**Kick-off: heavy-lift research quadcopter**

University groups and test institutes want a quadcopter drone that lifts heavy experiments and leaves room for their own electronics. Buying a survey aircraft and rebuilding it costs them months. We will build ours to order, about 50 a year, each wired for one customer.

What it must do:
- Take off at 25 kg, with 9 kg of that as payload.
- Give full thrust of twice its take-off weight.
- Hover for 15 minutes at 25 kg and land with a fifth of the charge left.
- Run on 44.4 V nominal, to suit our ground supply.
- Take payloads from below on four M5 threads, 225 x 100 mm apart. Payloads up to 250 mm tall must fit while it stands on the ground.
- Carry the standard equipment: autopilot, companion computer, two-antenna satellite receiver, scanning lidar, stereo camera, stabilised zoom camera, pilot's camera with lights, and downward rangefinder.

Handling:
- It travels complete, propellers fitted, in a space of 950 x 850 x 650 mm. One person makes it ready in five minutes without tools.
- No single mistake or failed catch may release in flight anything that was moved for transport.
- Batteries are changed by hand in two minutes and cannot go in the wrong way round.
- A person beside it can cut the drives even when the software has hung.
- Customers reach the electronics without taking the airframe apart.

It flies in dry weather from 0 to 40 °C.

Aim for a build cost under 12,000 euros without the payload, and under 15,000 euros for all tooling. Processes and suppliers are open. Tell me early if any figure cannot be reached.

**Design reasoning**

**1. What 25 kg asks of the airframe**

The aircraft weighs 245 N, so each rotor lifts 61 N in hover and 123 N at full thrust. With 9 kg of payload, 16 kg is left for everything else. The load cases are:
- Arm root: 123 N x 0.457 m = 56 N m.
- Payload threads: 9 x 9.81 = 88 N in steady flight.
- Tilted landing: the whole 245 N on one foot.

**2. Large, slow propellers**

Hover power falls as the propellers grow. With 736 mm propellers I estimate 70 A in laden hover. At 457 mm it would be 70 x 736/457 = 113 A, and 24 Ah would last about 10 minutes to a fifth of charge. The large ones win. The motors stand 981 mm apart fore and aft, which leaves 245 mm between the discs.

The blades are injection moulded in PA6-GF30, one mould for each hand. At 4,000 rpm, where the speed controllers hold it, a blade of about 74 g pulls with 0.074 x 0.153 x 419² = 2.0 kN. Nylon alone should not carry that at a pivot, so an aluminium eye is moulded into each root. It turns on a steel bush, and a wave spring gives the hinge its friction.

**3. Direct drive**

Full thrust asks 4.4 N m at 4,000 rpm. By estimate a motor of 100 rpm/V turns at 4,230 rpm on fresh packs, but at the nominal 44.4 V only at 4,230 x 44.4 / 50.4 = 3,730. I take 110 rpm/V, which gives 3,730 x 1.1 = 4,100. Such a motor gives 0.087 N m/A, so 2.6 N m at 30 A steady and 4.8 N m at 55 A peak. Hover needs about 2.2 N m. Full thrust, at 51 A, is therefore a short-term rating. No gearbox is needed.

The speed controllers are set to hold 4,000 rpm. Without that, fresh packs could drive the motors to 4,230 x 1.1 = 4,650 rpm and load each arm with 123 x (4,650 / 4,000)² = 166 N, where its root is reckoned for 123 N.

I buy stator, winding and magnets as a set and make the housing. The shaft runs in two 6901 bearings. A circlip under the lower one carries the thrust. The speed controller sits under the motor on a finned floor in the downwash, and the motor plugs straight into it.

**4. Folding into 950 x 850 mm**

Spread, the aircraft spans 2.17 m over the blade tips. Arms that fold down lose: the hinge is 433 mm above the ground and the motor 457 mm beyond it. Arms that come off lose too, because their power plugs would be mated before every flight.

The arms fold flat round the body like a pinwheel. All roots are of one hand, so one socket and one latch serve all four. Two arms turn 112° across nose and tail, and two turn 130° along the sides.
- At 112° all round, the side pods would make the aircraft 1,083 mm wide.
- At 130° all round, the front arm would run into the camera bracket.

So there are two sleeves, which differ only in their stop. Folded, with the blades laid back, it measures 843 x 742 x 566 mm.

**5. Arm roots that stay shut**

The arm is a 30 x 26 mm carbon tube. At the key holes, its weakest section, it sees 52,300 / 990 = 53 MPa even if the sleeve carries nothing. The holes' edges see three times that or more; the supplier must still state what the drilled tube bears.

Socket, sleeve and latch are milled from 7075-T6. The latch's hook climbs a 10° ramp and rests past centre, so load pulls it further shut. An eccentric pin sets it. Turned down onto the tube, a strut in the latch's tail keeps the tail from being pressed. It does not hold the arm if the latch itself breaks.

By estimate the latch and hinge press the mouths together with 1.6 kN. At 16 mm from the axis that holds 25 N m. Laden hover gives 28 N m, less about 5 for the weight of drive and propeller, so at 25 kg the joint only just stays shut and a gust can open it. At full thrust the lower edge opens, and hinge and latch each carry about 56 / 0.016 / 2 = 1.8 kN. The latch pin's 4 mm stud then sees 73 MPa in shear. A taller root would be heavier, so a swing bolt with a hand knob must raise the squeeze to 4 kN, a quarter above the (56 - 5) / 0.016 = 3.2 kN that full thrust needs, and hold the arm alone if the latch breaks.

**6. A flat body with two open-topped bays**

Two 2.5 mm plates stand 42 mm apart on spacers, arm sockets and leg sockets. Carbon laminate would be stiffer. Phenolic laminate is cheaper, no heavier at the same thickness, and insulates around the power board, so the cost aim decides for it.

Round openings, 149 mm clear, give access to each bay and to the plugs of arms and packs. The lids lift with their antennas plugged in.

**7. Four packs on rails**

Two 22.2 V packs in series make 44.4 V. One such string of 12 Ah would hover for 8 minutes, so there are two strings. Packs of 16 Ah would hover for 22 minutes, but they weigh 1.7 kg more, which the payload needs. At the motors' peak of 220 A each carries 110 A, under its 125 A fuses. Either string alone can carry the 70 A of hover.

Packs on the deck would cover the lids and antennas, so they hang below and slide out to the rear. Each has a dovetail and a handle; its holder has a rib that refuses a reversed pack, and a sprung catch. The connector floats 0.9 mm each way, so the rails carry the pack and the contacts do not.

Four posts between the packs bring the payload's threads down to 301 mm above the ground.

**8. Sensors and landing frame**

The lidar stands on a mast and looks over the antennas. The zoom camera's gimbal weighs 0.41 kg and hangs on four isolators of 1.2 N/mm. That gives about 17 Hz, well under the rotors' 47 Hz in hover. Legs and skids are 12 mm carbon tube in printed sockets and feet. A tilted landing can put 245 x 0.160 = 39 N m on a front leg's socket; whether leg and socket bear it I must work out before release.

**9. Wiring**

Two 12 AWG leads and a throttle line run inside each arm. A loose twist in the tube gives the slack for folding, and a braid covers them at the hinge. Separate converters feed autopilot, computer, cameras and payload. The stop switch acts on a relay in one pack of each string, which shuts off that pack's transistors without software. It sits on the deck behind the mast, and with the rotors turning, a hand from the rear must pass between two discs 304 mm apart. A hand-held radio stop therefore works the same relays. Its coded receiver stands between mast and switch, has latching contacts and draws on a pack's own 5 V.

**Making, at 50 a year**
- Plates, walls, lids and tray: routed from sheet, without tooling.
- Arm roots, pods and hubs: milled. Carriers, caps and shafts: turned first.
- Leg sockets, feet, mounts, pack cases and holders: printed in ASA. Moulds for these would use up the tooling money.
- Blades: moulded, 200 of each hand a year. These are the only moulds.
- Bought: motor sets, bearings, controllers, carbon tubes, cells, connectors, avionics, radio stop and sensors.

**Assembly**
1. Screw spacers, standoffs, arm sockets and leg sockets to the bottom plate.
2. Add the tray with payload posts and pack holders.
3. Fit walls, fans, power board, dividers and avionics.
4. Close with the top plate, which already carries mast, lidar, stop switch and the radio stop's receiver.
5. Fit legs, feet, crossbar and skids.
6. Slide in the finished arms, set the hinge bolts and latch eccentrics, and plug the arms in through the lid openings.
7. Add the nose bracket, lids, packs and, last, the propellers.

For service, an arm comes off after its plugs, latch and hinge bolt.

**Check against the brief**
- 9 kg payload within 25 kg: **missed**. The aircraft is estimated at 16.5 kg before cables, which leaves at most 8.5 kg. With 9 kg aboard it would weigh about 25.5 kg. This 0.5 kg, and the weight of cables, swing bolts, their switches and the packs' second locks, must come out of the structure.
- Thrust twice the weight: not shown. At 25 kg it takes 4,000 rpm, with 4 x 123 / 245 = 2.0. By estimate the motors reach that speed down to 44.4 x 4,000 / 4,100 = 43.3 V; below it the thrust falls short. The packs' voltage at 4 x 51 = 204 A must be worked out; if it is lower, the motors need a faster winding. Speed, thrust and the charge that is then left are to be tested on a thrust stand.
- 15 minutes at 25 kg: 24 x 0.8 / 70 h = only 16 minutes calculated, on an estimated current, so not sure; to be tested. If it falls short, the packs must grow or the aircraft lose weight.
- 44.4 V: met, 2 x 22.2 V.
- Payload threads and 250 mm of height: met. The posts stand 225 x 100 mm apart and end at 301 mm, and the lowest sensor, the rangefinder, is at 277 mm.
- Standard equipment: met, all of it has a place.
- Transport space: met, 843 x 742 x 566 mm of 950 x 850 x 650.
- Five minutes to ready, two minutes for batteries: no tools needed; times to be tested.
- Batteries one way round: met, by the rib.
- No single release: **missed**. The strut guards against a pressed tail, but an arm whose latch breaks, or is never squeezed shut, is held only by the hinge's friction. A switch on the swing bolt must keep the motors from starting until it is tight. The packs aren't moved for transport, but each can slide out if its one printed catch breaks, and needs a second lock.
- Drive stop: met for a person beside it by the radio stop, which needs none of the aircraft's software. Its range beside running motors, and that no stray signal stops the drives in flight, are to be tested.
- Access to electronics: met for the two bays and their plugs, through the lids; missed for the power board, which comes out only with the top plate off. Can you accept that? A hatch would cut the deck between its two openings, under the mast.
- Room for the customer's own electronics: not shown. Their place and fixings in the bays are still to be drawn.
- 0 to 40 °C: to be tested. The packs' transistors sit in closed cases without cooling air, which is the weak spot; their heat at 35 A in hover and 110 A at peak must be worked out first.
- Cost and tooling: not costed, which must be done before release. Phenolic sheet, printed parts, bought motor sets and only two moulds serve the aim.

The model that follows doesn't yet have the swing bolts, their switches, the packs' second locks, the place for the customer's electronics and the lighter structure, and I will not release it until they are in. For the bolts I have to work out lugs on socket and sleeve that bear 4 kN and clear the latch and the folded arm, and a knob that a hand can tighten so far. For the structure I have to reckon which parts can be thinner under the loads of section 1; pack cases 15 mm lower, which the cells allow, would save only 0.1 kg. Packs and motors must pass their tests before we order them in number.

design.py (build123d, millimetres) builds the pieces and their assembly, and ends with product, the parts list, where each made piece names the folder of its shop programs. Its other words: bodies: what moves as one, the first standing still; joins: how the copies of a body hold; joints: a tree, each at 0 in the pose drawn; flexible: thin and springy; stops: copies that meet at the end of a range; springs: their two ends; cables: drawn only; order: each copy with the way it comes from, and how far; show: about six seconds of the product at work; carries: the load of its use; yearly: how many are made in a year; spec: the ratings, loads, sizes and flows of such a product; drives: what moves each axis; tools: tool points with their payload; balances: it walks, flies, swims or balances. Part 1 of 5:

FILE: design.py
"""Heavy-lift research quadcopter, 25 kg take-off mass: folding arms, four slide-in packs, two electronics bays.
The nose points to -y. Left and right are as seen from the front."""

import math

from build123d import *


# ---- Fasteners
M2_5_CLEAR, M3_CLEAR, M4_CLEAR, M5_CLEAR = 2.7, 3.2, 4.3, 5.3
PRINT_CLEAR = 3.4  # M3 and 2.9 screws through printed pieces
PILOT_2_2, PILOT_2_9 = 1.75, 2.3  # holes for thread-forming screws
INSERT_D, INSERT_L = 4, 6  # brass insert M3
LEAD_IN = 0.5

# ---- Body
ARM_Z = 433  # height of the arm tubes
PLATE_X, PLATE_Y, PLATE_T = 236, 132, 2.5  # half width, half length, thickness
BAY_H = 42  # between the plates
FLOOR_Z, CEILING_Z = ARM_Z - BAY_H / 2, ARM_Z + BAY_H / 2
BELLY_Z, DECK_Z = FLOOR_Z - PLATE_T, CEILING_Z + PLATE_T
SPACER_D, SPACER_THREAD = 6, 8
END_SPACERS_X, END_SPACER_Y = (66, 125), 125
SIDE_SPACER_X, SIDE_SPACER_PITCH = 229, 48
NOSE_SCREWS = [(31, -108), (17, -84)]  # these spacers also take the front bracket
TAIL_SPACER = (31, 108)
WALL_T, TAB_W, TAB_PLAY = 2, 14, 0.2
END_WALL_Y, END_WALL_L, END_TABS = 120, 378, (-100, 0, 100)
SIDE_WALL_X, SIDE_WALL_L, SIDE_TABS = 224, 172, (-24, 24)
DIVIDER_X, DIVIDER_L, DIVIDER_TABS = 24, 237, (-96, 96)
DIVIDER_ARCH = (156, 35)  # over the power board
VENT_D, FAN_X, VENT_X, SIDE_VENT_D = 27, 95, 154, 22
NOSE_HOLE = (30, 26)  # way for the leads of the front sensors
BAY_X, BAY_OPENING_R = 115, 76
LID_R, LID_FLAT, LID_T, LID_LIFT = 101, 88, 2, 12
LID_Z = DECK_Z + LID_LIFT + LID_T
LID_POSTS = [(81, 42), (81, -42), (-81, 42), (-81, -42), (0, 95), (0, -95)]
GASKET_R, GASKET_T, COAMING_H = (80, 83), 3, 10  # the foam is squeezed between coaming and lid
SMA_HOLE = 6.5  # coaxial bulkhead, 1/4-36
# A lead's plug passes the bare hole, and a slit grommet then goes round the lead
LEAD_HOLE, GROMMET_D, GROMMET_LIP, GROMMET_BARB, GROMMET_BORE = 14, 18, 1.8, 0.7, 3
FLOOR_WINDOWS = [(112, 88, 96, 18), (112, -84, 36, 14)]  # x, y, length, width: vents over the packs
RANGER_LEAD = (-213, 45)
# Four posts between the packs bring the payload's M5 threads down to the packs' undersides
PAYLOAD_X, PAYLOAD_Y, PAYLOAD_POST, PAYLOAD_THREAD = 112.5, (-38, 62), (8, 100), 14
PAYLOAD_BUSH_D, PAYLOAD_WASHER = 14, (15, M5_CLEAR, 1)

# ---- Arms; s runs outward from the body's corner, y to the left of it
ARM_ROOT, ARM_ANGLE, ARM_L = (220, 120), 51, 477
TUBE_D, TUBE_BORE, TUBE_START, TUBE_L = 30, 26, 23, 405
CLAMP_BORE = 30.05
SOCKET_L, SOCKET_W, SOCKET_CORNER, WINDOW_R = 46, 40, 3, 5.5
SOCKET_SCREWS_S, SOCKET_SCREW_Y, SOCKET_THREAD = (-6, -23, -40), 16, 7
SOCKET_WINDOW = (-23, 26, 26)  # middle, length and height of the window through its sides
SOCKET_SKYLIGHT = (-23, 34, 22)  # the same through top and bottom
BARREL_D, BARREL_COLLAR = 35, (39, 2.5)
MOUTH_PAD, MOUTH_RELIEF = 16, 0.3  # the mouths bear only at crown and keel, midway between hinge and latch
FOLD_S, FOLD_Y = 20, 24
END_FOLD, SIDE_FOLD = 112, 130  # two arms fold across nose and tail, clear of the cameras, and two along the sides
KNUCKLE_R, KNUCKLE_H, EAR_H, HINGE_PLAY, FORK_PLAY = 6, 20, 30, 0.1, 0.3
FORK_H = KNUCKLE_H + 2 * FORK_PLAY
KNUCKLE_FLAT, KNUCKLE_STOP, BELL_MOUTH = 18.2, 7, 1.5  # the mouths are flared where the leads bend over them
# The hinge's pin is a bolt, whose head runs in the upper ear. Eight DIN 2093 disc springs lie loose in the knuckle as the arm goes in; the bolt
# is then screwed into the lower ear until the arm takes 2.4 N m to turn (1.3 kN on the friction washer), and is locked by its nut
HINGE_SPRING, HINGE_SHIM, FRICTION_WASHER = (10, 5.2, 4.12), (10, 5, 0.5), (10, 5.2, 1)
HINGE_SEAT_D, HINGE_SEAT_Z, FRICTION_SEAT_Z = 10.2, 4.6, FRICTION_WASHER[2] - FORK_H / 2
HINGE_SPRING_Z = HINGE_SEAT_Z + HINGE_SHIM[2]
HINGE_PIN_D, HINGE_HEAD_D, HINGE_HEAD_Z, HINGE_THREAD_Z = 5, 8, HINGE_SPRING_Z + HINGE_SPRING[2], (-19, -9.3)
PIN_PRESS, PIN_PLAY, PIN_EDGE = 0.02, 0.03, 0.3
PIN_KEY, PIN_KEY_DEPTH, PIN_KEY_HOLE = 3, 2.5, 3.5  # hexagon socket of both pins, and the depth drilled for it
RIB_H, KEEPER_S, KEEPER_Y, NOTCH_Y = 14, 11, -26, -SOCKET_W / 2
BLEND, FORK_BLEND = 3.5, 2.6  # inside corners of milled pieces
SLEEVE_END = 68
SLIT_W, SLIT_START = 2, 42
PINCH_S, PINCH_Y, PINCH_R, PINCH_H = 59, 21.5, 4.5, 15
KEY_S, KEY_FLAT, KEY_HOLE, SPOT_D = 52, 17, 3.1, 8  # short screws key the tube, and end flush with its bore
LATCH_S, LATCH_Y, LATCH_LUG_R, LATCH_RANGE = 41, -24, 5, 10
LATCH_H, LATCH_NOSE, LATCH_TAIL, LATCH_BACK, LATCH_WEB = 20, 4, 104, -34, 3.5
LATCH_HEAD_H, LATCH_STEP, LATCH_BEVEL = 24, 31, 7.5
# Squeezed shut with 125 N, the hook climbs a ramp on the keeper, whose crest lies 1 outside the latch's pin, and comes to rest past centre.
# It then pulls with 0.8 kN and presses the mouths together with 1.6 kN: they stay shut to 25 N m, and no pin ever goes slack
KEEPER_CREST_Y, KEEPER_RAMP = LATCH_Y - 1, 10
HOOK_Y, HOOK_LEAD_IN = KEEPER_Y + 4.8, (0.3, 1)
# The latch's pin is an eccentric, which moves the hook 0.4 either way. It takes up tolerances and wear, and its nut clamps it to the lower
# cheek once the latch shuts with that squeeze. Ramp and pins are greased
LATCH_PIN_D, LATCH_HEAD_D, LATCH_STUD_D, LATCH_THROW, LATCH_THREAD_Z = 5.5, 6.5, 4, 0.4, (-16.5, -9)
LATCH_PIN_AT, CHEEK_Y, CHEEK_Z = (LATCH_S, LATCH_Y + LATCH_THROW), LATCH_Y + 5.5, RIB_H / 2 + HINGE_PLAY
CHANNEL_S, LATCH_SPRING_S = (24, 92), 55
LATCH_SPRING = dict(wire=1.1, outer=8, active_coils=7, free_length=21.5, fitted_length=15)  # 36 N
LATCH_SEAT_Y, LATCH_SEAT_D = -17, 8.5
# The second lock is a strut in the latch's tail: turned down onto the tube, it keeps the tail from being pressed
STRUT_AT, STRUT_R, STRUT_SOLE, STRUT_PLAY, STRUT_RANGE = (100, -30), 4, 4, 0.3, 90
STRUT_FORK, STRUT_PIN_D, STRUT_WASHER = 8, 3, (7, M3_CLEAR, 0.8)  # a light wave spring keeps it as it is set: 1.5 N turn it
STRUT_T = STRUT_FORK - STRUT_WASHER[2]

# ---- Motor pods; heights are from the tube's axis
TUB_D, TUB_BORE = 95, 92
FIN_Z, TUB_Z, TUB_FLOOR, BOSS_TOP, FLANGE_Z = -16, -11, -8.5, 10, 11.5
RIM_RELIEF = 0.2  # the carrier bears only on the four bosses that its screws pass; the tub's rim centres it
TUB_TOP = FLANGE_Z - RIM_RELIEF
FINS, FIN_T, FIN_PITCH, FIN_R = 6, 2, 10, 33
POD_SCREW_R, POD_BOSS_R = 39.5, 4.5
CRADLE_X = (-98, TUBE_START + TUBE_L - ARM_L)
CLAMP_GAP, CLAMP_W, CLAMP_EAR_L, CLAMP_NOTCH = 1, 49, 26, 5
POD_BLEND, HEAD_SEAT_D = 5.5, 6
CLAMP_EAR_LOW, CLAMP_EAR_HIGH = -9, 5
CLAMP_SCREWS_X, CLAMP_SCREW_Y = (-93.5, -76.5), 20.5
POD_KEY_X = -62  # a screw from below clocks the pod on the tube and keeps it there
POD_WAY_D, POD_WAY_Z, POD_SLEEVE = 18, 0.75, (15, 22, 1.5, 4)  # the leads' XT60 passes before the slit sleeve goes in
ESC_D, ESC_TOP, ESC_SCREWS = 66, 7, [(26, 0), (-15, 20), (-15, -20)]
ESC_BLOCK = (-36, -26)  # where its leads end
LIP_TOP, BAND_D, BAND_TOP = 13, 87, 20
BAND_VENT_W, BAND_VENT_Z, BAND_VENT_PITCH = 9, 14.5, 18  # three through the wall of each pocket in the rim
STATOR_D, STATOR_BORE, STATOR_Z, STATOR_H, SLOTS, POLES = 81, 52, 24, 20, 36, 42
COIL_R, COIL_HEAD = (29.5, 39), 3
AIR_GAP, GLUE_LINE = 0.3, 0.03
BEARING_BORE, BEARING_D, BEARING_W, INNER_RING_D = 12, 24, 6, 15.8  # 6901 with C3 play, of which the thin aluminium seats take up 0.007
BEARINGS_Z, BEARING_PRESS = (BOSS_TOP, 37), 0.02  # seats N7, tight up to 85 C
POST_D, POST_TOP, SHOULDER_D = 29, 45.5, 21  # the carrier's bearing tube
# The carrier's pockets leave four spokes, which run from the bearing tube straight out to the screws
CORE_POCKET, RIM_POCKET = (19.5, 9.8, 4, 53), (35, 14, 4, 58)  # radius, width, count, arc
POCKET_Z = BOSS_TOP + 1.5  # their floor closes the tub
PHASE_R, PHASE_PITCH, PHASE_HOLE = 32, 11, 5
PHASE_PIN, PHASE_PLUG_TOP = (3.5, 7), 16  # the motor's three pins enter the controller as it is set on the pod
BELL_D, BELL_BORE, BELL_Z, BELL_TOP = 89, 86, 21, 48
BELL_PRESS, SHAFT_PRESS = 0.08, 0.03
CAP_SPIGOT_Z, CAP_CEILING, CAP_RIM, CAP_CONE, CAP_TOP = 44.5, 49, 51, 53, 55.5
CAP_ROOM_D, CAP_BOSS_D, CAP_SEAT_D = 82, 18, 34
CAP_VENT = (24, 9, 6, 20)  # radius, width, count, arc
CAP_GROOVE = (49.2, 1.2, 0.3)  # height, width and depth of the groove round its rim
# The wave spring is squeezed by 3.2; bearings, circlip and turned lengths stray by +0.85 and -0.15 in all, which leaves 33 to 47 N
WAVE_SPRING = (16, 12.4, 2.8)
SHAFT_END, SHAFT_BORE, SHAFT_HEAD_D, SHAFT_HEAD_H = 7, 6.5, 15, 2
CLIP_T, CLIP_GROOVE_D, CLIP_GROOVE_W = 1, 11.5, 1.1  # DIN 471 12 x 1
CLIP_GROOVE_TOP = BOSS_TOP - CLIP_T + CLIP_GROOVE_W  # the spring holds the groove's lower flank against the circlip
PILOT_D, PILOT_H, HUB_PCD = 10, 4, 23  # propeller seat: 10 mm pilot, four M4 on 23
PILOT_R, PILOT_BLEND = PILOT_D / 2 - 0.02, 0.45

# ---- Propellers
PIVOT_R, HUB_W, HUB_T, COVER_T, COVER_RIM, COVER_BEVEL, RECESS_W = 27, 32, 7.5, 4, 1.5, 2.5, 24.5
HUB_BLOCK = 25.8  # its sides end the blades' fold
ROOT_W, ROOT_D, ROOT_T, ROOT_L, WASHER_T, WASHER_D = 28, 27, 6.5, 44, 0.5, 16
# An aluminium eye is moulded into the root, and its tongue takes the blade's 2.0 kN through three keys of nylon
EYE_H, EYE_TAIL, TONGUE_T, TONGUE_COVER, TONGUE_KEYS, TONGUE_KEY_D = 7, 5, 3, 2, (18.5, 27, 35.5), 5
BUSH_D, BUSH_PLAY, BUSH_PILOT, WASHER_BORE = 8, 0.04, 1, 8.2  # the bush stands in a pilot in the hub
# A wave spring under each root takes up tolerance and creep, and gives the hinge its friction
ROOT_SPRING, ROOT_SPRING_SEAT_D, SPRING_GAP = (14, 10, 2.2), 14.5, 0.5
ROOT_SPRING_Z = HUB_T + SPRING_GAP - ROOT_SPRING[2]
BUSH_Z, HUB_GAP = ROOT_SPRING_Z - BUSH_PILOT, SPRING_GAP + EYE_H + 2 * WASHER_T
BLADE_Z = CAP_TOP + HUB_T + SPRING_GAP + WASHER_T + EYE_H / 2
BLADE_RANGE = 90
BLADE_EDGE = 0.9  # a land that the melt fills
BLADE_ROWS = [  # from the pivot; leading edge across and up; trailing edge across and up; thickness
    (15, 11, 0, -11, 0, 3), (30, 19, 0.5, -15, -1.5, 4), (45, 24, 1.5, -21, -5.5, 4.4), (60, 25, 2.5, -31, -11, 4.4),
    (74, 25, 3, -41, -15.5, 4.4), (90, 24.5, 3, -40, -15, 4.4), (115, 23, 3, -37.5, -13.5, 4.3), (150, 21.5, 2.5, -34, -11.5, 4.1),
    (195, 19.5, 2, -30, -9.5, 3.8), (240, 17, 1.5, -26, -7.5, 3.3), (280, 15, 1, -23, -5.5, 2.8), (310, 13.5, 0.5, -20.5, -4.5, 2.4),
    (330, 10, 0, -19, -3.5, 2), (341, 2, -0.5, -18, -3, 1.4)]
CAMBER = 0.04
ROTOR_HEADINGS, BLADE_SETS = (88, 88, 97, 88), (0, 1, 2, -3)

# ---- Landing frame
LEG_D, LEG_BORE, LEG_SEAT = 12, 8, 12.2
SKID_X, SKID_Z, SKID_Y, CROSSBAR_Y = 309, 12, (-213, 229), -220
FRONT_LEG, REAR_LEG = ((172, -134, 449), (308, -219, 24)), ((241, 87, 449), (305, 148, 24))  # top and bottom ends
LEG_PIN_TOP, LEG_PIN_FOOT, LEG_PIN_SEAT = 19, 13, 10  # cross screws, from the ends of the leg and from its middle
LEG_BOSS, LEG_BOSS_TOP, LEG_BOSS_LOW = 22, 21, -25
LEG_BLOCK_W, LEG_BLOCK_T, LEG_FLANGE, LEG_SCREW_PITCH, LEG_SCREW_IN = 36, 10, 3, 22, 5.5
FRONT_SOCKET_X, REAR_SOCKET_Y = 174, 76
FOOT_H, FOOT_SOLE = 44, 14
FRONT_FOOT = ((292, 325, -231, -195), (290, 315, -227, -202))  # x and y limits at sole and top
REAR_FOOT = ((297, 321, 134, 164), (289, 314, 133, 158))
SKID_PEG_Y, CROSSBAR_PEG_X, PEG_SINK = (-204, 149), 298, 2.5  # screws from below
SKID_CAP, TUBE_PLUG = (23, 10), (1, 10)
RANGER_Z, RANGER_X, RANGER_SIZE = 291, -205, (40, 20, 14)
COLLAR_OUT, COLLAR_H, RANGER_ARM_T = 24, 14, 7
TIES_Z, TIE_W, TIE_T, LEAD_ASIDE = (330, 380), 2.5, 1, 7  # the rangefinder's lead runs up behind the leg

# ---- Packs and holders; from the middle of the pack's lower front edge
PACKS_X, PACK_Y, PACK_Z = (-169, -56, 56, 169), -97, 302
CASE_W, CASE_L, CASE_H, CASE_TOP, CASE_STEP = 82, 225, 72, 83, 22
CASE_FLOOR, CASE_END, CASE_ROOF, CASE_RIB = 1.6, 3, 2, 6
CELLS_Z, CASE_CEILING, WIREWAY_X = 5, 70.5, 34
DOVETAIL_X, DOVETAIL_Z, SLIDE_PLAY, RAIL_NOSE = 37, 75.5, 0.4, (2, 6)
KEYWAY_X, KEYWAY_DEPTH, KEY_Y = 33, 3, (214, 233)  # a rib in the holder's mouth refuses a pack that is turned round
SIDE_PLATE_T, SIDE_PLATE_HOLE = 0.8, 2.4
SIDE_PLATE_EDGE = 0.2  # broken on both faces, since the lower edge stands free between the ribs
CASE_RIBS_Y = (3, 58, 112, 167, 222)
CASE_SCREWS = [(y, CELLS_Z / 2) for y in CASE_RIBS_Y] + [(y, z) for y in (CASE_RIBS_Y[0], CASE_RIBS_Y[-1]) for z in (35, 68.5)]
PANEL, PANEL_RIB, PANEL_DEPTH = (35, 27), 2, 0.8
BUMPERS = [(0, 7, 16, 2.5), (32, 40, 4, 1.2), (65, CASE_H, 16, 1.2)]  # lower and upper edge, width, thickness
CELLS, CELLS_Y, CELL_PAD_T, CELL_STOP = (76, 188, 45), 7, 1, (2, 9)
MONITOR, MONITOR_Y, MONITOR_Z, GROOVE_W = (81, 65.4, 1.6), 207, 4.3, 2
CELL_LEADS, PLUG_LEADS_Z, WIRE_HOLE = (30, 26), 54, 4.4  # where the heavy leads meet the board
BUS_LEAD_Z, BUTTON_LEAD = 66.5, (0, 31)  # and the light ones
TERMINAL_D, TERMINAL_L = 7.6, 7  # the plug's leads come down into right-angle terminals
BUTTON_Z, BUTTON_D, LAMP_Z, LAMP_PITCH = 52, 12, 22, 8
HANDLE_X, HANDLE_Z, HANDLE_H, HANDLE_REACH, HANDLE_LEG, HANDLE_BAR, HANDLE_FOOT = 30.5, 35, 10, 25, 9, 5, 4
# The pack has the connector's female half, whose contacts lie 2 deep in their slots; screws draw its ears against the step's wall
PLUG, PLUG_Z, CONTACT_PITCH, CONTACT_L, CONTACT_BLADE = (34, 14, 8), 77, 9, 11, (2, 6)
STEP_WALL, PLUG_SCREW, PLUG_EAR = 5, (21, 24, 76), (24.5, 7, 6)  # place of a screw; reach, thickness and height of its ear
GUIDE_X, GUIDE_D, GUIDE_L = 14, 3, 14  # two pointed pins find the pack before the blades do
HOLDER_W, HOLDER_Y, HOLDER_Z, HOLDER_TOP, HOLDER_ROOF = 89, (2, 246), 73, 99, 2
HOLDER_FLARE, HOLDER_MOUTH = 3, 12  # the mouth finds a pack that is offered 3 aside, high or low
HOLDER_SCREW_X, HOLDER_SCREWS_Y, HOLDER_BOSS_D, HOLDER_RIB = 25, (42, 159), 10, 2
CONTACTS, CONTACTS_Y, CONTACTS_Z = (36, 13), 14.5, (73.5, 97)
CONTACT_SCREW, CONTACT_EAR = (26, 4, 77), (29.5, 5, 7)  # place of a screw in the holder's nose; reach, thickness and height of its ear
# The blades' block hangs on those screws by wide holes, and follows the pack 0.9 each way, so that only the rails carry it
CONTACT_FLOAT, CONTACT_END_PLAY = 0.9, 0.3
CATCH_W, CATCH_Y, CATCH_BITE, CATCH_RANGE, CATCH_PLAY = 14, (225.6, 260), 2.6, 15, 0.3
CATCH_PIVOT, CATCH_ROOF, CATCH_SPRING_Y, CATCH_SEAT_Z, CATCH_SEAT_D = (240, 88), 95, 231, 87, 6.8
CATCH_SPRING = dict(wire=0.6, outer=6, active_coils=5, free_length=16, fitted_length=10.5)  # 8 N
PACK_TRAVEL = 225
TRAY_X, TRAY_Y, TRAY_T, TRAY_GAP = 212, (-122, 128), 2, 6.5
TRAY_WINDOWS = [(52, 96), (164, 80)]  # middle and width
TRAY_NOSE_WINDOW = (56, 46)  # between the slots for the packs' leads
TRAY_Z, TRAY_SPACER = PACK_Z + HOLDER_TOP, (8, M3_CLEAR, TRAY_GAP)
WIRE_SLOT, LINER_WALL, LINER_PLAY = (40, 17), 1.5, 0.25  # a holder's plug passes through its liner

# ---- Inside the bays
# The power board's side edges stand under the lids' openings: power sockets below them, signal headers above.
POWER_BOARD, BOARD_POST = (88, 132, 2), 15
BOARD_UNDER = FLOOR_Z + BOARD_POST
BOARD_Z = BOARD_UNDER + POWER_BOARD[2]
POWER_BOARD_HOLES = [(i * x, y) for i in (-1, 1) for x, y in ((39, -61), (19, -1.5), (39, 61))]
PACK_PLUGS_Y, ARM_PLUGS_Y = (-16, 13), (-41, 39)  # inner and outer pack; front and rear arm
PACK_CONNECTOR, XT60 = (26, 12, 13), (16, 8.3, 7.2)  # width, height, pitch
PLUG_L, PLUG_NOSE = 34, 7
PLUG_X = (POWER_BOARD[0] - PLUG_L) / 2
PIN_X, PACK_CONNECTOR_HOLE, XT60_HOLE = PLUG_X + 4, 5, 3.6
SIGNAL, SIGNAL_PITCH = (11, 10, 4.5), 12.5
SIGNAL_Y = {name: SIGNAL_PITCH * (k - 4) for k, name in enumerate(("nose", "fan", "inner", "outer", "front", "computer", "radio", "rear", "tail"))}
TAPE_T = 2
AUTOPILOT, AUTOPILOT_AT = (85, 44, 14), (-150, -6)
RECEIVER, RECEIVER_AT = (56, 30, 13), (-150, 39)
RADIO, RADIO_AT = (70, 30, 15), (150, 41)
COMPUTER, COMPUTER_AT, COMPUTER_HOLES, COMPUTER_POST = (85, 56, 1.6), (150, -4), (58, 49), 10
FAN_S, FAN_T, FAN_P, FAN_BORE, FAN_HUB, FAN_ARM = 30, 10, 24, 27.6, 16, 1.8

# ---- On the deck
MAST_AT, MAST_W, MAST_FOOT, MAST_HEAD, MAST_H, MAST_WALL = (0, 6), 38, 50, 42, 67, 2.4
MAST_SCREW, LIDAR_SCREW = 14, 17
LIDAR_BASE_H, LIDAR_D, LIDAR_H = 15, 42, 27
GNSS_X, GNSS_D, GNSS_H = 176, 40, 42
PEDESTAL_AT, PEDESTAL, PEDESTAL_WAIST, PEDESTAL_SCREW = (-106, 66), (48, 30, 40), (40, 22), 19
COMPASS, PEDESTAL_WAY = (50, 29, 11), 13
RODS = [((106, 26), 0, 48, 127), ((72, 30), -90, 48, 125), ((56, 34), -90, 42, 105)]  # place, heading, height, length
SWITCH_AT, SWITCH_BOX, SWITCH_SCREW = (0, 104), (44, 26, 18), 17
STOP_RADIO_AT, STOP_RADIO, STOP_RADIO_SCREW = (0, 61), (40, 26, 13), 15

# ---- Front bracket and its sensors; from the deck's front edge
BRACKET_W, BRACKET_T, BRACKET_FOOT, BRACKET_FOOT_T, BRACKET_DROP = 84, 4, 56, 5.5, 32.5
WEB_Y, LAMP_POST_Y, STEREO_POST_Y, SHELF_Y = -1, -33, -51, -74
LAMP, LAMP_MID, LAMP_X, LAMP_D, LAMP_SCREW_X = (102, 35, 32), 38.5, 35.5, 20, 20
STEREO, STEREO_BASE, STEREO_SCREW = (97, 23, 29), 75, (25, -7)
GIMBAL_AT, GIMBAL_POSE = (0, -170, 353), (17, -45, 18)  # middle of the ball; yaw, roll and pitch
BALL_R, GIMBAL_CAN_R, GIMBAL_TOP = 38, 16, 56
ISOLATOR, ISOLATOR_AT, ISOLATOR_WALL = (15, 15), (33, 26), 0.9
GIMBAL_WIRE = 1.1

UP = (Align.CENTER, Align.CENTER, Align.MIN)
CUT = Mode.SUBTRACT
SIDES = (-1, 1)
X, Y, Z = Vector(1, 0, 0), Vector(0, 1, 0), Vector(0, 0, 1)


def block(xs, ys, zs, mode=Mode.ADD):
    """A box between limits."""
    with Locations((min(xs), min(ys), min(zs))):
        Box(*(abs(b - a) for a, b in (xs, ys, zs)), align=Align.MIN, mode=mode)


def boss(starts, way, d, length, mode=Mode.ADD):
    """Round bosses that run from each start along way."""
    with Locations(*[Plane(start, z_dir=way) for start in starts]):
        Cylinder(d / 2, length, align=UP, mode=mode)


def bore(starts, way, d, depth, lead_in=0):
    """Holes that run from each start along way, with a chamfer at the mouth."""
    boss(starts, way, d, depth, CUT)
    if lead_in:
        with Locations(*[Plane(start, z_dir=way) for start in starts]):
            Cone(d / 2 + lead_in, d / 2, lead_in, align=UP, mode=CUT)


def outline(points, plane=Plane.XY):
    """A sketch through corners."""
    with BuildSketch(plane) as sketch:
        with BuildLine():
            Polyline(*points, close=True)
        make_face()
    return sketch.sketch


def turned(points):
    """Revolves the half section (radius, height) about z."""
    revolve(outline(points, Plane.XZ), Axis.Z)


def both(half):
    return (-half, half)


def corners(x, y):
    return [(i * x, j * y) for i in SIDES for j in SIDES]


def at_z(points, z):
    return [(x, y, z) for x, y in points]


def on_circle(r, count, start=45):
    return [(r * math.cos(math.radians(a)), r * math.sin(math.radians(a))) for a in (start + 360 / count * k for k in range(count))]


def kidneys(pattern, z, start=0):
    """A sketch of curved slots round the axis."""
    r, width, count, arc = pattern
    with BuildSketch(Plane.XY.offset(z)) as sketch:
        for k in range(count):
            with BuildLine(mode=Mode.PRIVATE):
                middle = CenterArc((0, 0), r, start + 360 / count * k - arc / 2, arc)
            SlotArc(middle, width)
    return sketch.sketch


# Rotors 1 and 2 turn counter-clockwise, 3 and 4 clockwise.
ARM_CORNERS = [(-1, -1), (1, 1), (1, -1), (-1, 1)]
ARM_HEADINGS = [180 + ARM_ANGLE, ARM_ANGLE, -ARM_ANGLE, 180 - ARM_ANGLE]
ARM_FRAMES = [Location((i * ARM_ROOT[0], j * ARM_ROOT[1], ARM_Z), (0, 0, a)) for (i, j), a in zip(ARM_CORNERS, ARM_HEADINGS)]


def spot(frame, *point):
    return (frame * Location(Vector(*point))).position


def aim(frame, way):
    return spot(frame, way) - frame.position


def swung(point, about, angle):
    """A point in plan, turned counter-clockwise about another."""
    return tuple(Vector(*about) + (Vector(*point) - Vector(*about)).rotate(Axis.Z, angle))[:2]


SOCKET_SCREWS = [(s, y) for s in SOCKET_SCREWS_S for y in both(SOCKET_SCREW_Y)]
ARM_SCREWS = [tuple(spot(frame, s, y, 0))[:2] for frame in ARM_FRAMES for s, y in SOCKET_SCREWS]
NOSE_SPACERS = [(i * x, y) for x, y in NOSE_SCREWS for i in SIDES]
RIM_SPACERS = ([p for x in END_SPACERS_X for p in corners(x, END_SPACER_Y)] + [(x, TAIL_SPACER[1]) for x in both(TAIL_SPACER[0])]
               + [(x, k * SIDE_SPACER_PITCH) for x in both(SIDE_SPACER_X) for k in (-1, 0, 1)])
FRONT_LEG_SCREWS = [(FRONT_SOCKET_X + u, LEG_SCREW_IN - PLATE_Y) for u in both(LEG_SCREW_PITCH / 2)]
REAR_LEG_SCREWS = [(PLATE_X - LEG_SCREW_IN, REAR_SOCKET_Y + u) for u in both(LEG_SCREW_PITCH / 2)]
LEG_SCREWS = [(i * x, y) for i in SIDES for x, y in FRONT_LEG_SCREWS + REAR_LEG_SCREWS]
HOLDER_SCREWS = [(x, y) for x in both(HOLDER_SCREW_X) for y in HOLDER_SCREWS_Y]
TRAY_SCREWS = [(pack + x, PACK_Y + y) for pack in PACKS_X for x, y in HOLDER_SCREWS]
WIRE_SLOTS = [(pack, PACK_Y + CONTACTS_Y) for pack in PACKS_X]
PAYLOAD_POINTS = [(x, y) for x in both(PAYLOAD_X) for y in PAYLOAD_Y]
DECK_POSTS = [(i * BAY_X + x, y) for i in SIDES for x, y in LID_POSTS]
MAST_SCREWS = [(MAST_AT[0] + x, MAST_AT[1] + y) for x, y in corners(MAST_SCREW, MAST_SCREW)]
SWITCH_SCREWS = [(SWITCH_AT[0] + x, SWITCH_AT[1]) for x in both(SWITCH_SCREW)]
STOP_RADIO_SCREWS = [(STOP_RADIO_AT[0] + x, STOP_RADIO_AT[1]) for x in both(STOP_RADIO_SCREW)]
COMPUTER_SCREWS = [(COMPUTER_AT[0] + x, COMPUTER_AT[1] + y) for x, y in corners(COMPUTER_HOLES[0] / 2, COMPUTER_HOLES[1] / 2)]
PEDESTAL_SCREWS = [(PEDESTAL_AT[0] + x, PEDESTAL_AT[1]) for x in both(PEDESTAL_SCREW)]
CLAMP_SCREWS = [(x, y) for x in CLAMP_SCREWS_X for y in both(CLAMP_SCREW_Y)]
POD_SCREWS, HUB_SCREWS = on_circle(POD_SCREW_R, 4), on_circle(HUB_PCD / 2, 4)
PHASE_LEADS = [on_circle(PHASE_R, 1, 180 + k * PHASE_PITCH)[0] for k in (-1, 0, 1)]
PIVOTS = [(x, 0) for x in both(PIVOT_R)]


# ======== Body: routed sheet ========

def plate_blank():
    """What top and bottom plate share: outline, screw holes and the slots for the walls' tabs."""
    slope = math.tan(math.radians(ARM_ANGLE))
    side, end = ARM_ROOT[1] - (PLATE_X - ARM_ROOT[0]) / slope, ARM_ROOT[0] - (PLATE_Y - ARM_ROOT[1]) * slope
    half = [(end, -PLATE_Y), (PLATE_X, -side), (PLATE_X, side), (end, PLATE_Y)]
    slot = (TAB_W + WALL_T + 2 * TAB_PLAY, WALL_T + TAB_PLAY)
    with BuildSketch() as sketch:
        Polygon(*half, *[(-x, -y) for x, y in half], align=None)
        fillet(sketch.vertices(), SOCKET_CORNER)
        with Locations(*RIM_SPACERS, *NOSE_SPACERS, *LEG_SCREWS):
            Circle(M3_CLEAR / 2, mode=CUT)
        with Locations(*ARM_SCREWS):
            Circle(M4_CLEAR / 2, mode=CUT)
        with Locations(*[(x, y) for x in END_TABS for y in both(END_WALL_Y)]):
            SlotOverall(*slot, mode=CUT)
        with Locations(*[(x, y) for x in both(SIDE_WALL_X) for y in SIDE_TABS], *[(x, y) for x in both(DIVIDER_X) for y in DIVIDER_TABS]):
            SlotOverall(*slot, rotation=90, mode=CUT)
    return sketch.sketch


def make_bottom_plate():
    with BuildPart() as plate:
        extrude(plate_blank(), PLATE_T)
        with BuildSketch():
            with Locations(*TRAY_SCREWS, *POWER_BOARD_HOLES):
                Circle(M3_CLEAR / 2)
            with Locations(*COMPUTER_SCREWS):
                Circle(M2_5_CLEAR / 2)
            with Locations(RANGER_LEAD):
                Circle(LEAD_HOLE / 2)
            with Locations(*PAYLOAD_POINTS):
                Circle(M5_CLEAR / 2)
            with Locations(*WIRE_SLOTS):
                SlotOverall(*WIRE_SLOT)
            for x, y, length, width in FLOOR_WINDOWS:
                with Locations((-x, y), (x, y)):
                    SlotOverall(length, width)
        extrude(amount=PLATE_T, mode=CUT)
    return plate.part


def make_top_plate():
    with BuildPart() as plate:
        extrude(plate_blank(), PLATE_T)
        with BuildSketch():
            with Locations((-BAY_X, 0), (BAY_X, 0)):
                Circle(BAY_OPENING_R)
            with Locations(*DECK_POSTS, *MAST_SCREWS, *SWITCH_SCREWS, *STOP_RADIO_SCREWS):
                Circle(M3_CLEAR / 2)
            with Locations(MAST_AT, STOP_RADIO_AT):
                Circle(LEAD_HOLE / 2)
            with Locations(SWITCH_AT):
                Circle(BUTTON_D / 2 + 2)
        extrude(amount=PLATE_T, mode=CUT)
    return plate.part


def wall_blank(length, tabs):
    with BuildSketch() as sketch:
        Rectangle(length, BAY_H - TAB_PLAY)
        with Locations(*[(x, 0) for x in tabs]):
            Rectangle(TAB_W, BAY_H + 2 * PLATE_T - TAB_PLAY)
        with Locations(*[(x + u, v) for x in tabs for u, v in corners(TAB_W / 2 + 1.1, (BAY_H - TAB_PLAY) / 2)]):
            Circle(1.1, mode=CUT)  # cutter reliefs
    return sketch.sketch


def make_end_wall():
    with BuildPart() as wall:
        extrude(wall_blank(END_WALL_L, END_TABS), WALL_T)
        with BuildSketch():
            with Locations(*[(i * x, 0) for i in SIDES for x in (FAN_X, VENT_X)]):
                Circle(VENT_D / 2)
            with Locations(*[(i * FAN_X + x, y) for i in SIDES for x, y in corners(FAN_P / 2, FAN_P / 2)]):
                Circle(M3_CLEAR / 2)
            RectangleRounded(*NOSE_HOLE, 6)
        extrude(amount=WALL_T, mode=CUT)
    return wall.part


def make_side_wall():
    with BuildPart() as wall:
        extrude(wall_blank(SIDE_WALL_L, SIDE_TABS), WALL_T)
        bore([(x, 0, 0) for x in SIDE_TABS], Z, SIDE_VENT_D, WALL_T)
    return wall.part


def make_divider():
    with BuildPart() as wall:
        extrude(wall_blank(DIVIDER_L, DIVIDER_TABS), WALL_T)
        with BuildSketch():
            with Locations((0, -BAY_H / 2)):
                RectangleRounded(DIVIDER_ARCH[0], 2 * DIVIDER_ARCH[1], 8)
        extrude(amount=WALL_T, mode=CUT)
    return wall.part


def lid(side, bulkheads, screws=(), leads=()):
    """A bay's lid about its middle; its holes are given in the body's coordinates."""
    local = lambda points: [(x - side * BAY_X, y, 0) for x, y in points]
    with BuildPart() as part:
        with BuildSketch() as sketch:
            Circle(LID_R)
            Rectangle(2 * LID_FLAT, 3 * LID_R, mode=Mode.INTERSECT)
            fillet(sketch.vertices(), 12)
        extrude(amount=LID_T)
        bore(at_z(LID_POSTS, 0) + local(screws), Z, M3_CLEAR, LID_T)
        bore(local([(side * GNSS_X, 0), *bulkheads]), Z, SMA_HOLE, LID_T)
        if leads:
            bore(local(leads), Z, LEAD_HOLE, LID_T)
    return part.part


def make_left_lid():
    return lid(-1, [], PEDESTAL_SCREWS, [PEDESTAL_AT])


def make_right_lid():
    return lid(1, [place for place, *_ in RODS])


def make_lid_gasket():
    with BuildPart() as gasket:
        with BuildSketch():
            Circle(GASKET_R[1])
            Circle(GASKET_R[0], mode=CUT)
        extrude(amount=GASKET_T)
    return gasket.part


def make_coaming():
    """A collar round a bay's opening, with a spigot that centres it there."""
    inner, outer, spigot = GASKET_R[0] - 2, GASKET_R[1] + 2, BAY_OPENING_R - 0.2
    with BuildPart() as coaming:
        turned([(spigot - 1.5, -PLATE_T), (spigot, -PLATE_T), (spigot, 0), (outer - 4, 0), (outer - 4, COAMING_H - 5), (outer, COAMING_H - 1),
                (outer, COAMING_H), (inner, COAMING_H), (inner, 4), (spigot - 1.5, 0.2)])
    return coaming.part


def make_pack_tray():
    front, rear = (PACK_Y + y for y in HOLDER_SCREWS_Y)
    with BuildPart() as tray:
        with BuildSketch():
            with Locations((0, sum(TRAY_Y) / 2)):
                RectangleRounded(2 * TRAY_X, TRAY_Y[1] - TRAY_Y[0], 8)
            for start, end in ((front + 10, rear - 10), (rear + 10, TRAY_Y[1] - 8)):
                for x, width in TRAY_WINDOWS:
                    with Locations(*[(i * x, (start + end) / 2) for i in SIDES]):
                        RectangleRounded(width, end - start, 8, mode=CUT)
            with Locations(*[((a + b) / 2, (TRAY_Y[0] + front) / 2) for a, b in zip(PACKS_X, PACKS_X[1:])]):
                RectangleRounded(*TRAY_NOSE_WINDOW, 8, mode=CUT)
            with Locations(*PAYLOAD_POINTS):
                Circle(M5_CLEAR / 2, mode=CUT)
            with Locations(*WIRE_SLOTS):
                SlotOverall(*WIRE_SLOT, mode=CUT)
            with Locations(*TRAY_SCREWS):
                Circle(M3_CLEAR / 2, mode=CUT)
        extrude(amount=TRAY_T)
    return tray.part


def make_spacer():
    with BuildPart() as spacer:
        Cylinder(SPACER_D / 2, BAY_H, align=UP)
        chamfer(spacer.edges().filter_by(GeomType.CIRCLE), 0.3)
        bore([(0, 0, 0)], Z, 3, SPACER_THREAD)
        bore([(0, 0, BAY_H)], -Z, 3, SPACER_THREAD)
        bore([(0, 0, 0)], Z, 2.5, BAY_H)
    return spacer.part


def make_tray_spacer():
    return bush(*TRAY_SPACER)


PAYLOAD_BUSH = (PAYLOAD_BUSH_D, M5_CLEAR, TRAY_GAP)


def make_payload_bush():
    """Stands between bottom plate and tray, so that a post's bolt clamps both."""
    return bush(*PAYLOAD_BUSH)


def make_slot_liner():
    """Stands on the tray and keeps a pack's leads off the edge of their slot in the bottom plate."""
    slot = lambda margin, mode=Mode.ADD: SlotOverall(*(size + 2 * margin for size in WIRE_SLOT), mode=mode)
    with BuildPart() as liner:
        for margin, height in ((1.5, TRAY_GAP - LINER_PLAY), (-LINER_PLAY, TRAY_GAP + PLATE_T)):
            with BuildSketch():
                slot(margin)
                slot(-LINER_PLAY - LINER_WALL, CUT)
            extrude(amount=height)
    return liner.part


# ======== Folding arms ========

def round_corners(sketch, radii):
    for corner, radius in radii.items():
        fillet(sketch.vertices().sort_by_distance((*corner, 0))[0], radius)


def ribbed_barrel(start, ribs, d=BARREL_D):
    """Section of the barrel with lengthwise ribs (reach to the side, height), blended where they meet it."""
    with BuildSketch(Plane.YZ.offset(start)) as sketch:
        Circle(d / 2)
        for reach, height in ribs:
            with Locations((reach / 2, 0)):
                Rectangle(abs(reach), height)
        fillet([v for v in sketch.vertices() if abs(math.hypot(v.X, v.Y) - d / 2) < 0.01 and abs(v.Y) > 1], BLEND)
    return sketch.sketch


def make_arm_socket():
    r, hinge_back, ear_s, ear_y = BARREL_D / 2, FOLD_S - KNUCKLE_R, FOLD_S + KNUCKLE_R, FOLD_Y + KNUCKLE_R
    ribs, ramp_s = [(ear_y + 1, EAR_H), (KEEPER_Y - 1, RIB_H)], KEEPER_S + (KEEPER_CREST_Y - KEEPER_Y) * math.tan(math.radians(KEEPER_RAMP))
    with BuildPart() as socket:
        extrude(ribbed_barrel(0, ribs), ear_s + 1)
        extrude(ribbed_barrel(0, ribs, BARREL_COLLAR[0]), BARREL_COLLAR[1])
        block((-SOCKET_L - 1, 0), both(SOCKET_W), both(BAY_H / 2))
        with BuildSketch() as plan:
            Polygon((-SOCKET_L, NOTCH_Y), (KEEPER_S, NOTCH_Y), (KEEPER_S, KEEPER_CREST_Y), (ramp_s, KEEPER_Y), (FOLD_S - 3, KEEPER_Y),
                    (FOLD_S, KEEPER_Y + 3), (FOLD_S, FOLD_Y - KNUCKLE_R), (ear_s, FOLD_Y - KNUCKLE_R), (ear_s, ear_y), (hinge_back - 4, ear_y),
                    (0, SOCKET_W / 2), (-SOCKET_L, SOCKET_W / 2), align=None)
            round_corners(plan, {(ear_s, FOLD_Y - KNUCKLE_R): 2.5, (ear_s, ear_y): KNUCKLE_R, (hinge_back - 4, ear_y): 6.5, (0, SOCKET_W / 2): 6.5,
                                 (-SOCKET_L, NOTCH_Y): 1, (-SOCKET_L, -NOTCH_Y): 1})
        extrude(amount=BAY_H, both=True, mode=Mode.INTERSECT)
        for beside_pads in ((KEEPER_Y, -MOUTH_PAD / 2), (MOUTH_PAD / 2, FOLD_Y - KNUCKLE_R)):
            block((FOLD_S - MOUTH_RELIEF, ear_s), beside_pads, both(r), CUT)
        # the fork for the sleeve's knuckle; its back wall ends the fold
        with BuildSketch(Plane.YZ.offset(hinge_back)):
            with Locations((r + 10, 0)):
                RectangleRounded(20, FORK_H, FORK_BLEND)
        extrude(amount=2 * KNUCKLE_R, mode=CUT)
        with BuildSketch(Plane.XZ.offset(-r)):
            with Locations((hinge_back + 10, 0)):
                RectangleRounded(20, FORK_H, FORK_BLEND)
        extrude(amount=-20, mode=CUT)
        lead_in = [(ear_s - LEAD_IN, FORK_H / 2), (ear_s, FORK_H / 2 + LEAD_IN)]
        extrude(outline(lead_in + [(s, -z) for s, z in lead_in[::-1]], Plane.XZ.offset(-r)), 20, dir=Y, mode=CUT)
        bore([(FOLD_S, 0, 0)], -X, TUBE_BORE, FOLD_S + SOCKET_L, BELL_MOUTH)
        with BuildSketch(Plane.XZ):
            with Locations((SOCKET_WINDOW[0], 0)):
                RectangleRounded(*SOCKET_WINDOW[1:], WINDOW_R)
        extrude(amount=SOCKET_W / 2, both=True, mode=CUT)
        with BuildSketch():
            with Locations((SOCKET_SKYLIGHT[0], 0)):
                RectangleRounded(*SOCKET_SKYLIGHT[1:], WINDOW_R)
        extrude(amount=BAY_H / 2, both=True, mode=CUT)
        for way in SIDES:
            bore(at_z(SOCKET_SCREWS, way * BAY_H / 2), -way * Z, 4, SOCKET_THREAD)
        bore(at_z(SOCKET_SCREWS, BAY_H / 2), -Z, 3.3, BAY_H)
        bore([(FOLD_S, FOLD_Y, EAR_H / 2)], -Z, HINGE_HEAD_D, EAR_H / 2, PIN_EDGE)
        bore([(FOLD_S, FOLD_Y, 0)], -Z, HINGE_PIN_D, EAR_H / 2)
    return socket.part

def arm_sleeve(fold):
    """A flat on the knuckle meets the fork's back wall at the end of the fold; the latch's web meets the rib when it is pressed."""
    r, lug_y, hinge_at = BARREL_D / 2, LATCH_Y - LATCH_LUG_R, (FOLD_S, FOLD_Y)
    stop = [swung((FOLD_S - KNUCKLE_R, FOLD_Y + y), hinge_at, -fold) for y in (KNUCKLE_STOP, 0)]
    rib = [swung((LATCH_SPRING_S + s, LATCH_BACK + LATCH_WEB), (LATCH_S, LATCH_Y), LATCH_RANGE) for s in (-6, 7)]
    heel = (FOLD_S - 1, KNUCKLE_FLAT)
    with BuildPart() as sleeve:
        extrude(ribbed_barrel(FOLD_S - KNUCKLE_R, [(FOLD_Y + KNUCKLE_R + 1, KNUCKLE_H), (lug_y - 1, RIB_H)]), SLEEVE_END - FOLD_S + KNUCKLE_R)
        with BuildSketch() as plan:
            with BuildLine():
                Polyline(heel, (FOLD_S, KNUCKLE_FLAT), (FOLD_S, KEEPER_Y), (LATCH_S - 12, KEEPER_Y), (LATCH_S - 4, lug_y), (rib[0][0], lug_y),
                         rib[1], (SLEEVE_END - 4, -r - 0.5), (SLEEVE_END, -r - 0.5), (SLEEVE_END, PINCH_Y - 2), (PINCH_S + 3, PINCH_Y + PINCH_R),
                         (PINCH_S - 3, PINCH_Y + PINCH_R), (PINCH_S - 11, r + 0.5), (SLIT_START - 6, r + 0.5), *stop)
                ThreePointArc(stop[1], (FOLD_S - KNUCKLE_R + HINGE_PLAY, FOLD_Y), heel)
            make_face()
            fillet([v for v in plan.vertices() if (stop[0][0] + 1 if v.Y > 0 else FOLD_S + 1) < v.X < SLEEVE_END - 1], BLEND)
        extrude(amount=r, both=True, mode=Mode.INTERSECT)
        bore([(SLEEVE_END, 0, 0)], -X, CLAMP_BORE, SLEEVE_END - TUBE_START, LEAD_IN)
        bore([(FOLD_S, 0, 0)], X, TUBE_BORE, TUBE_START - FOLD_S, BELL_MOUTH)
        with BuildSketch(Plane.XZ):
            with Locations((SLEEVE_END, 0)):
                SlotOverall(2 * (SLEEVE_END - SLIT_START), SLIT_W)
        extrude(amount=-FOLD_Y - KNUCKLE_R, mode=CUT)
        bore([(PINCH_S, PINCH_Y, 0)], Z, M4_CLEAR, r)
        bore([(PINCH_S, PINCH_Y, PINCH_H / 2)], Z, SPOT_D, r)
        bore([(PINCH_S, PINCH_Y, 0)], -Z, 4, r)
        bore([(KEY_S, 0, r)], -Z, 3, BARREL_D)
        for way in SIDES:
            bore([(KEY_S, 0, way * KEY_FLAT)], way * Z, SPOT_D, 1)
        bore([(*hinge_at, HINGE_SEAT_Z)], Z, HINGE_SEAT_D, KNUCKLE_H)
        bore([(*hinge_at, FRICTION_SEAT_Z)], -Z, HINGE_SEAT_D, KNUCKLE_H)
        bore([(*hinge_at, HINGE_SEAT_Z)], -Z, HINGE_PIN_D, KNUCKLE_H, PIN_EDGE)
        bore([(LATCH_S, LATCH_Y, RIB_H / 2)], -Z, LATCH_PIN_D, RIB_H, PIN_EDGE)
        bore([(LATCH_SPRING_S, LATCH_SEAT_Y, 0)], -Y, LATCH_SEAT_D, LATCH_SPRING["fitted_length"])
    return sleeve.part


def make_arm_sleeve():
    return arm_sleeve(END_FOLD)


def make_side_arm_sleeve():
    return arm_sleeve(SIDE_FOLD)


def make_arm_latch():
    """A channel that straddles the sleeve's lug; its nose rides over the socket's keeper and is squeezed in behind it, and its tail is
    pressed to let go. Shut, it rests on the sleeve's rib."""
    web, (strut_s, strut_y) = LATCH_BACK + LATCH_WEB, STRUT_AT
    with BuildPart() as latch:
        with BuildSketch() as plan:
            Polygon((LATCH_NOSE, LATCH_BACK + LATCH_BEVEL), (LATCH_NOSE + LATCH_BEVEL, LATCH_BACK), (LATCH_TAIL, LATCH_BACK),
                    (LATCH_TAIL, strut_y + STRUT_R), (strut_s - 8, strut_y + STRUT_R), (CHANNEL_S[1] - 12, web + 1),
                    (LATCH_SPRING_S + 6, LATCH_Y - 3), (LATCH_S + 3, CHEEK_Y), (LATCH_S - 3, CHEEK_Y), (LATCH_S - 12, KEEPER_Y), (KEEPER_S, KEEPER_Y),
                    (KEEPER_S, HOOK_Y - HOOK_LEAD_IN[1]), (KEEPER_S - HOOK_LEAD_IN[0], HOOK_Y), (LATCH_NOSE + 4, HOOK_Y), (LATCH_NOSE, HOOK_Y - 4),
                    align=None)
            fillet([v for v in plan.vertices() if v.X > LATCH_S - 13], BLEND)
        extrude(amount=LATCH_HEAD_H / 2, both=True)
        for way in SIDES:
            block((LATCH_STEP, LATCH_TAIL), (LATCH_BACK, 0), (way * LATCH_H / 2, way * LATCH_HEAD_H / 2), CUT)
        with BuildSketch(Plane.XZ.offset(-web)):
            with Locations((sum(CHANNEL_S) / 2, 0)):
                RectangleRounded(CHANNEL_S[1] - CHANNEL_S[0], 2 * CHEEK_Z, BLEND)
        extrude(amount=web, mode=CUT)
        block((strut_s - STRUT_R, LATCH_TAIL), (LATCH_BACK, 0), both(STRUT_FORK / 2), CUT)
        bore([(*LATCH_PIN_AT, LATCH_H / 2)], -Z, LATCH_HEAD_D, LATCH_H / 2, PIN_EDGE)
        bore([(*LATCH_PIN_AT, 0)], -Z, LATCH_STUD_D, LATCH_H / 2)
        bore([(*STRUT_AT, LATCH_H / 2)], -Z, STRUT_PIN_D - PIN_PRESS, LATCH_H, PIN_EDGE)
        bore([(LATCH_SPRING_S, LATCH_SEAT_Y - LATCH_SPRING["fitted_length"], 0)], Y, LATCH_SEAT_D, 5)
    return latch.part


def journal(d, start, end, chamfered=0):
    """Corners (radius, height) of a length of a pin that runs in a hole of d, with a chamfer at its start."""
    r = (d - PIN_PLAY) / 2
    return [(r - chamfered, start)] * bool(chamfered) + [(r, start + math.copysign(chamfered, end - start)), (r, end)]


def threaded_end(d, heights):
    """The same for a thread, from its tip."""
    return [(d / 2 - LEAD_IN, heights[0]), (d / 2, heights[0] + LEAD_IN), (d / 2, heights[1])]


def key_socket(top):
    bore([(0, 0, top)], -Z, PIN_KEY, PIN_KEY_HOLE)
    hex_socket(PIN_KEY, top, PIN_KEY_DEPTH)


HINGE_THREAD, HINGE_SHANK = threaded_end(HINGE_PIN_D, HINGE_THREAD_Z), journal(HINGE_PIN_D, HINGE_THREAD_Z[1], HINGE_HEAD_Z)
HINGE_HEAD = journal(HINGE_HEAD_D, EAR_H / 2, HINGE_HEAD_Z, PIN_EDGE)
LATCH_THREAD, LATCH_STUD = threaded_end(LATCH_STUD_D, LATCH_THREAD_Z), journal(LATCH_STUD_D, LATCH_THREAD_Z[1], -CHEEK_Z)
LATCH_CAM, LATCH_HEAD = journal(LATCH_PIN_D, -CHEEK_Z, CHEEK_Z), journal(LATCH_HEAD_D, LATCH_H / 2, CHEEK_Z, PIN_EDGE)


def make_hinge_pin():
    with BuildPart() as pin:
        turned([(0, HINGE_THREAD_Z[0]), *HINGE_THREAD, *HINGE_SHANK, *HINGE_HEAD[::-1], (0, EAR_H / 2)])
        key_socket(EAR_H / 2)
    return pin.part


def make_latch_pin():
    """Head and stud lie in the latch's cheeks, and the eccentric between them in the sleeve's lug."""
    with BuildPart() as pin:
        boss([(0, -LATCH_THROW, -CHEEK_Z)], Z, LATCH_PIN_D - PIN_PLAY, 2 * CHEEK_Z)
        for end in (LATCH_THREAD + LATCH_STUD, LATCH_HEAD):
            turned([(0, end[0][1]), *end, (0, end[-1][1])])
        key_socket(LATCH_H / 2)
    return pin.part


def make_latch_strut():
    """About its pin. A shoulder on each side of its round back meets the floor of the latch's fork at an end of its swing."""
    r, back, reach = STRUT_R, STRUT_R - STRUT_PLAY, -STRUT_AT[1] - TUBE_D / 2 - STRUT_PLAY
    with BuildPart() as strut:
        with BuildSketch() as plan:
            Polygon((-back, -back), (r - 1, -r), (r, 1 - r), (STRUT_SOLE / 2, reach), (-STRUT_SOLE / 2, reach), (-r, r - 1), align=None)
            round_corners(plan, {(-back, -back): back})
            Circle(M3_CLEAR / 2, mode=CUT)
        extrude(amount=STRUT_T)
    return strut.part


def coil(spring):
    with BuildPart() as part:
        Cylinder(spring["outer"] / 2, spring["fitted_length"], align=UP)
        Cylinder(spring["outer"] / 2 - spring["wire"], spring["fitted_length"], align=UP, mode=CUT)
    return part.part


def make_latch_spring():
    return coil(LATCH_SPRING)


# ======== Motor pods ========

def clamp_half(low, high):
    """Half of the tube clamp between two heights, with two lugs on each side."""
    start, end = CRADLE_X
    r, way = BARREL_D / 2, math.copysign(1, low + high)
    with BuildPart() as half:
        with BuildSketch(Plane.YZ.offset(start)) as section:
            Circle(r)
            with Locations((0, (low + high) / 2)):
                Rectangle(CLAMP_W + 2, high - low)
            with Locations((0, way * (CLAMP_GAP / 2 + r))):
                Rectangle(2 * CLAMP_W, 2 * r, mode=Mode.INTERSECT)
            fillet([v for v in section.vertices() if abs(math.hypot(v.X, v.Y) - r) < 0.01 and abs(v.Y) > 1], POD_BLEND)
            Circle(CLAMP_BORE / 2, mode=CUT)
        extrude(amount=end - start)
        with BuildSketch() as plan:
            side = [(start, CLAMP_W / 2), (start + CLAMP_EAR_L, CLAMP_W / 2), (start + CLAMP_EAR_L + 4, r + 0.5), (end + 1, r + 0.5)]
            Polygon(*[(x, -y) for x, y in side], *side[::-1], align=None)
            round_corners(plan, {(x, i * y): radius for (x, y), radius in zip(side, (4, 4, POD_BLEND)) for i in SIDES})
            with Locations(*[(start + CLAMP_EAR_L / 2, y) for y in both(CLAMP_W / 2 - CLAMP_NOTCH + POD_BLEND)]):
                Circle(POD_BLEND, mode=CUT)
        extrude(amount=r, both=True, mode=Mode.INTERSECT)
    return half.part


def make_pod_base():
    neck, r = CRADLE_X[1], BARREL_D / 2
    with BuildPart() as base:
        with BuildSketch(Plane.XY.offset(TUB_Z)) as plan:
            Circle(TUB_D / 2)
            with Locations((neck / 2, 0)):
                Rectangle(-neck, BARREL_D + 1)
            fillet([v for v in plan.vertices() if v.X > neck + 1 and abs(v.Y) > 1], POD_BLEND)
        extrude(amount=TUB_TOP - TUB_Z)
        add(clamp_half(CLAMP_EAR_LOW, 0))
        with BuildSketch(Plane.XY.offset(FIN_Z)):
            with GridLocations(0, FIN_PITCH, 1, FINS):
                Rectangle(2 * FIN_R, FIN_T)
            Circle(FIN_R, mode=Mode.INTERSECT)
        extrude(amount=TUB_Z - FIN_Z)
        bore([(0, 0, BOSS_TOP)], Z, TUB_BORE, TUB_TOP - BOSS_TOP)
        with BuildSketch(Plane.XY.offset(TUB_FLOOR)) as room:
            Circle(TUB_BORE / 2)
            with PolarLocations(POD_SCREW_R + 10, 4, 45):
                SlotCenterToCenter(20, 2 * POD_BOSS_R, mode=CUT)
            fillet([v for v in room.vertices() if abs(math.hypot(v.X, v.Y) - TUB_BORE / 2) < 0.01 and abs(v.Y) > 1], BLEND)
        extrude(amount=BOSS_TOP - TUB_FLOOR, mode=CUT)
        bore([(neck, 0, POD_WAY_Z)], X, POD_WAY_D, 10, LEAD_IN)
        bore(at_z(POD_SCREWS, TUB_Z), Z, M4_CLEAR, BOSS_TOP - TUB_Z)
        bore(at_z(ESC_SCREWS, TUB_Z), Z, M3_CLEAR, TUB_FLOOR - TUB_Z)
        bore(at_z(CLAMP_SCREWS + [(POD_KEY_X, 0)], 0), -Z, 3, r)
        bore([(POD_KEY_X, 0, -KEY_FLAT)], -Z, SPOT_D, 1)
    return base.part


def make_pod_cap():
    with BuildPart() as cap:
        add(clamp_half(0, CLAMP_EAR_HIGH))
        bore(at_z(CLAMP_SCREWS, 0), Z, M3_CLEAR, BARREL_D / 2)
        bore(at_z(CLAMP_SCREWS, CLAMP_EAR_HIGH), Z, HEAD_SEAT_D, BARREL_D / 2)
    return cap.part


CARRIER_SPIGOT_R, CARRIER_SEAT_R = TUB_BORE / 2 - 0.05, STATOR_BORE / 2 - GLUE_LINE
CARRIER_TOP = [(POST_D / 2 - LEAD_IN, POST_TOP), (POST_D / 2, POST_TOP - LEAD_IN), (POST_D / 2, STATOR_Z + STATOR_H),
               (CARRIER_SEAT_R - LEAD_IN, STATOR_Z + STATOR_H), (CARRIER_SEAT_R, STATOR_Z + STATOR_H - LEAD_IN), (CARRIER_SEAT_R, STATOR_Z),
               (STATOR_BORE / 2 + 1.5, STATOR_Z), (STATOR_BORE / 2 + 1.5, BAND_TOP), (BAND_D / 2 - LEAD_IN, BAND_TOP),
               (BAND_D / 2, BAND_TOP - LEAD_IN), (BAND_D / 2, LIP_TOP), (TUB_D / 2 - LEAD_IN, LIP_TOP), (TUB_D / 2, LIP_TOP - LEAD_IN),
               (TUB_D / 2, FLANGE_Z)]
CARRIER_FOOT = [(CARRIER_SPIGOT_R, FLANGE_Z), (CARRIER_SPIGOT_R, BOSS_TOP + LEAD_IN), (CARRIER_SPIGOT_R - LEAD_IN, BOSS_TOP)]


def bearing_seat(mouth, floor):
    r = (BEARING_D - BEARING_PRESS) / 2
    return [(r + LEAD_IN, mouth), (r, mouth + math.copysign(LEAD_IN, floor - mouth)), (r, floor), (SHOULDER_D / 2, floor)]


# The lower bearing takes the thrust into the shoulder between the seats, the upper one the rotor's weight and the preload.
LOWER_SEAT, UPPER_SEAT = bearing_seat(BOSS_TOP, BEARINGS_Z[0] + BEARING_W), bearing_seat(POST_TOP, BEARINGS_Z[1])


BAND_VENTS = [360 / RIM_POCKET[2] * k + BAND_VENT_PITCH * i for k in range(RIM_POCKET[2]) for i in (-1, 0, 1)]


def band_vents():
    with BuildSketch(Plane.XY.offset(BAND_VENT_Z)) as sketch:
        for angle in BAND_VENTS:
            with PolarLocations(BAND_D / 2, 1, angle):
                SlotCenterToCenter(BAND_VENT_W, BAND_VENT_W)
    return sketch.sketch
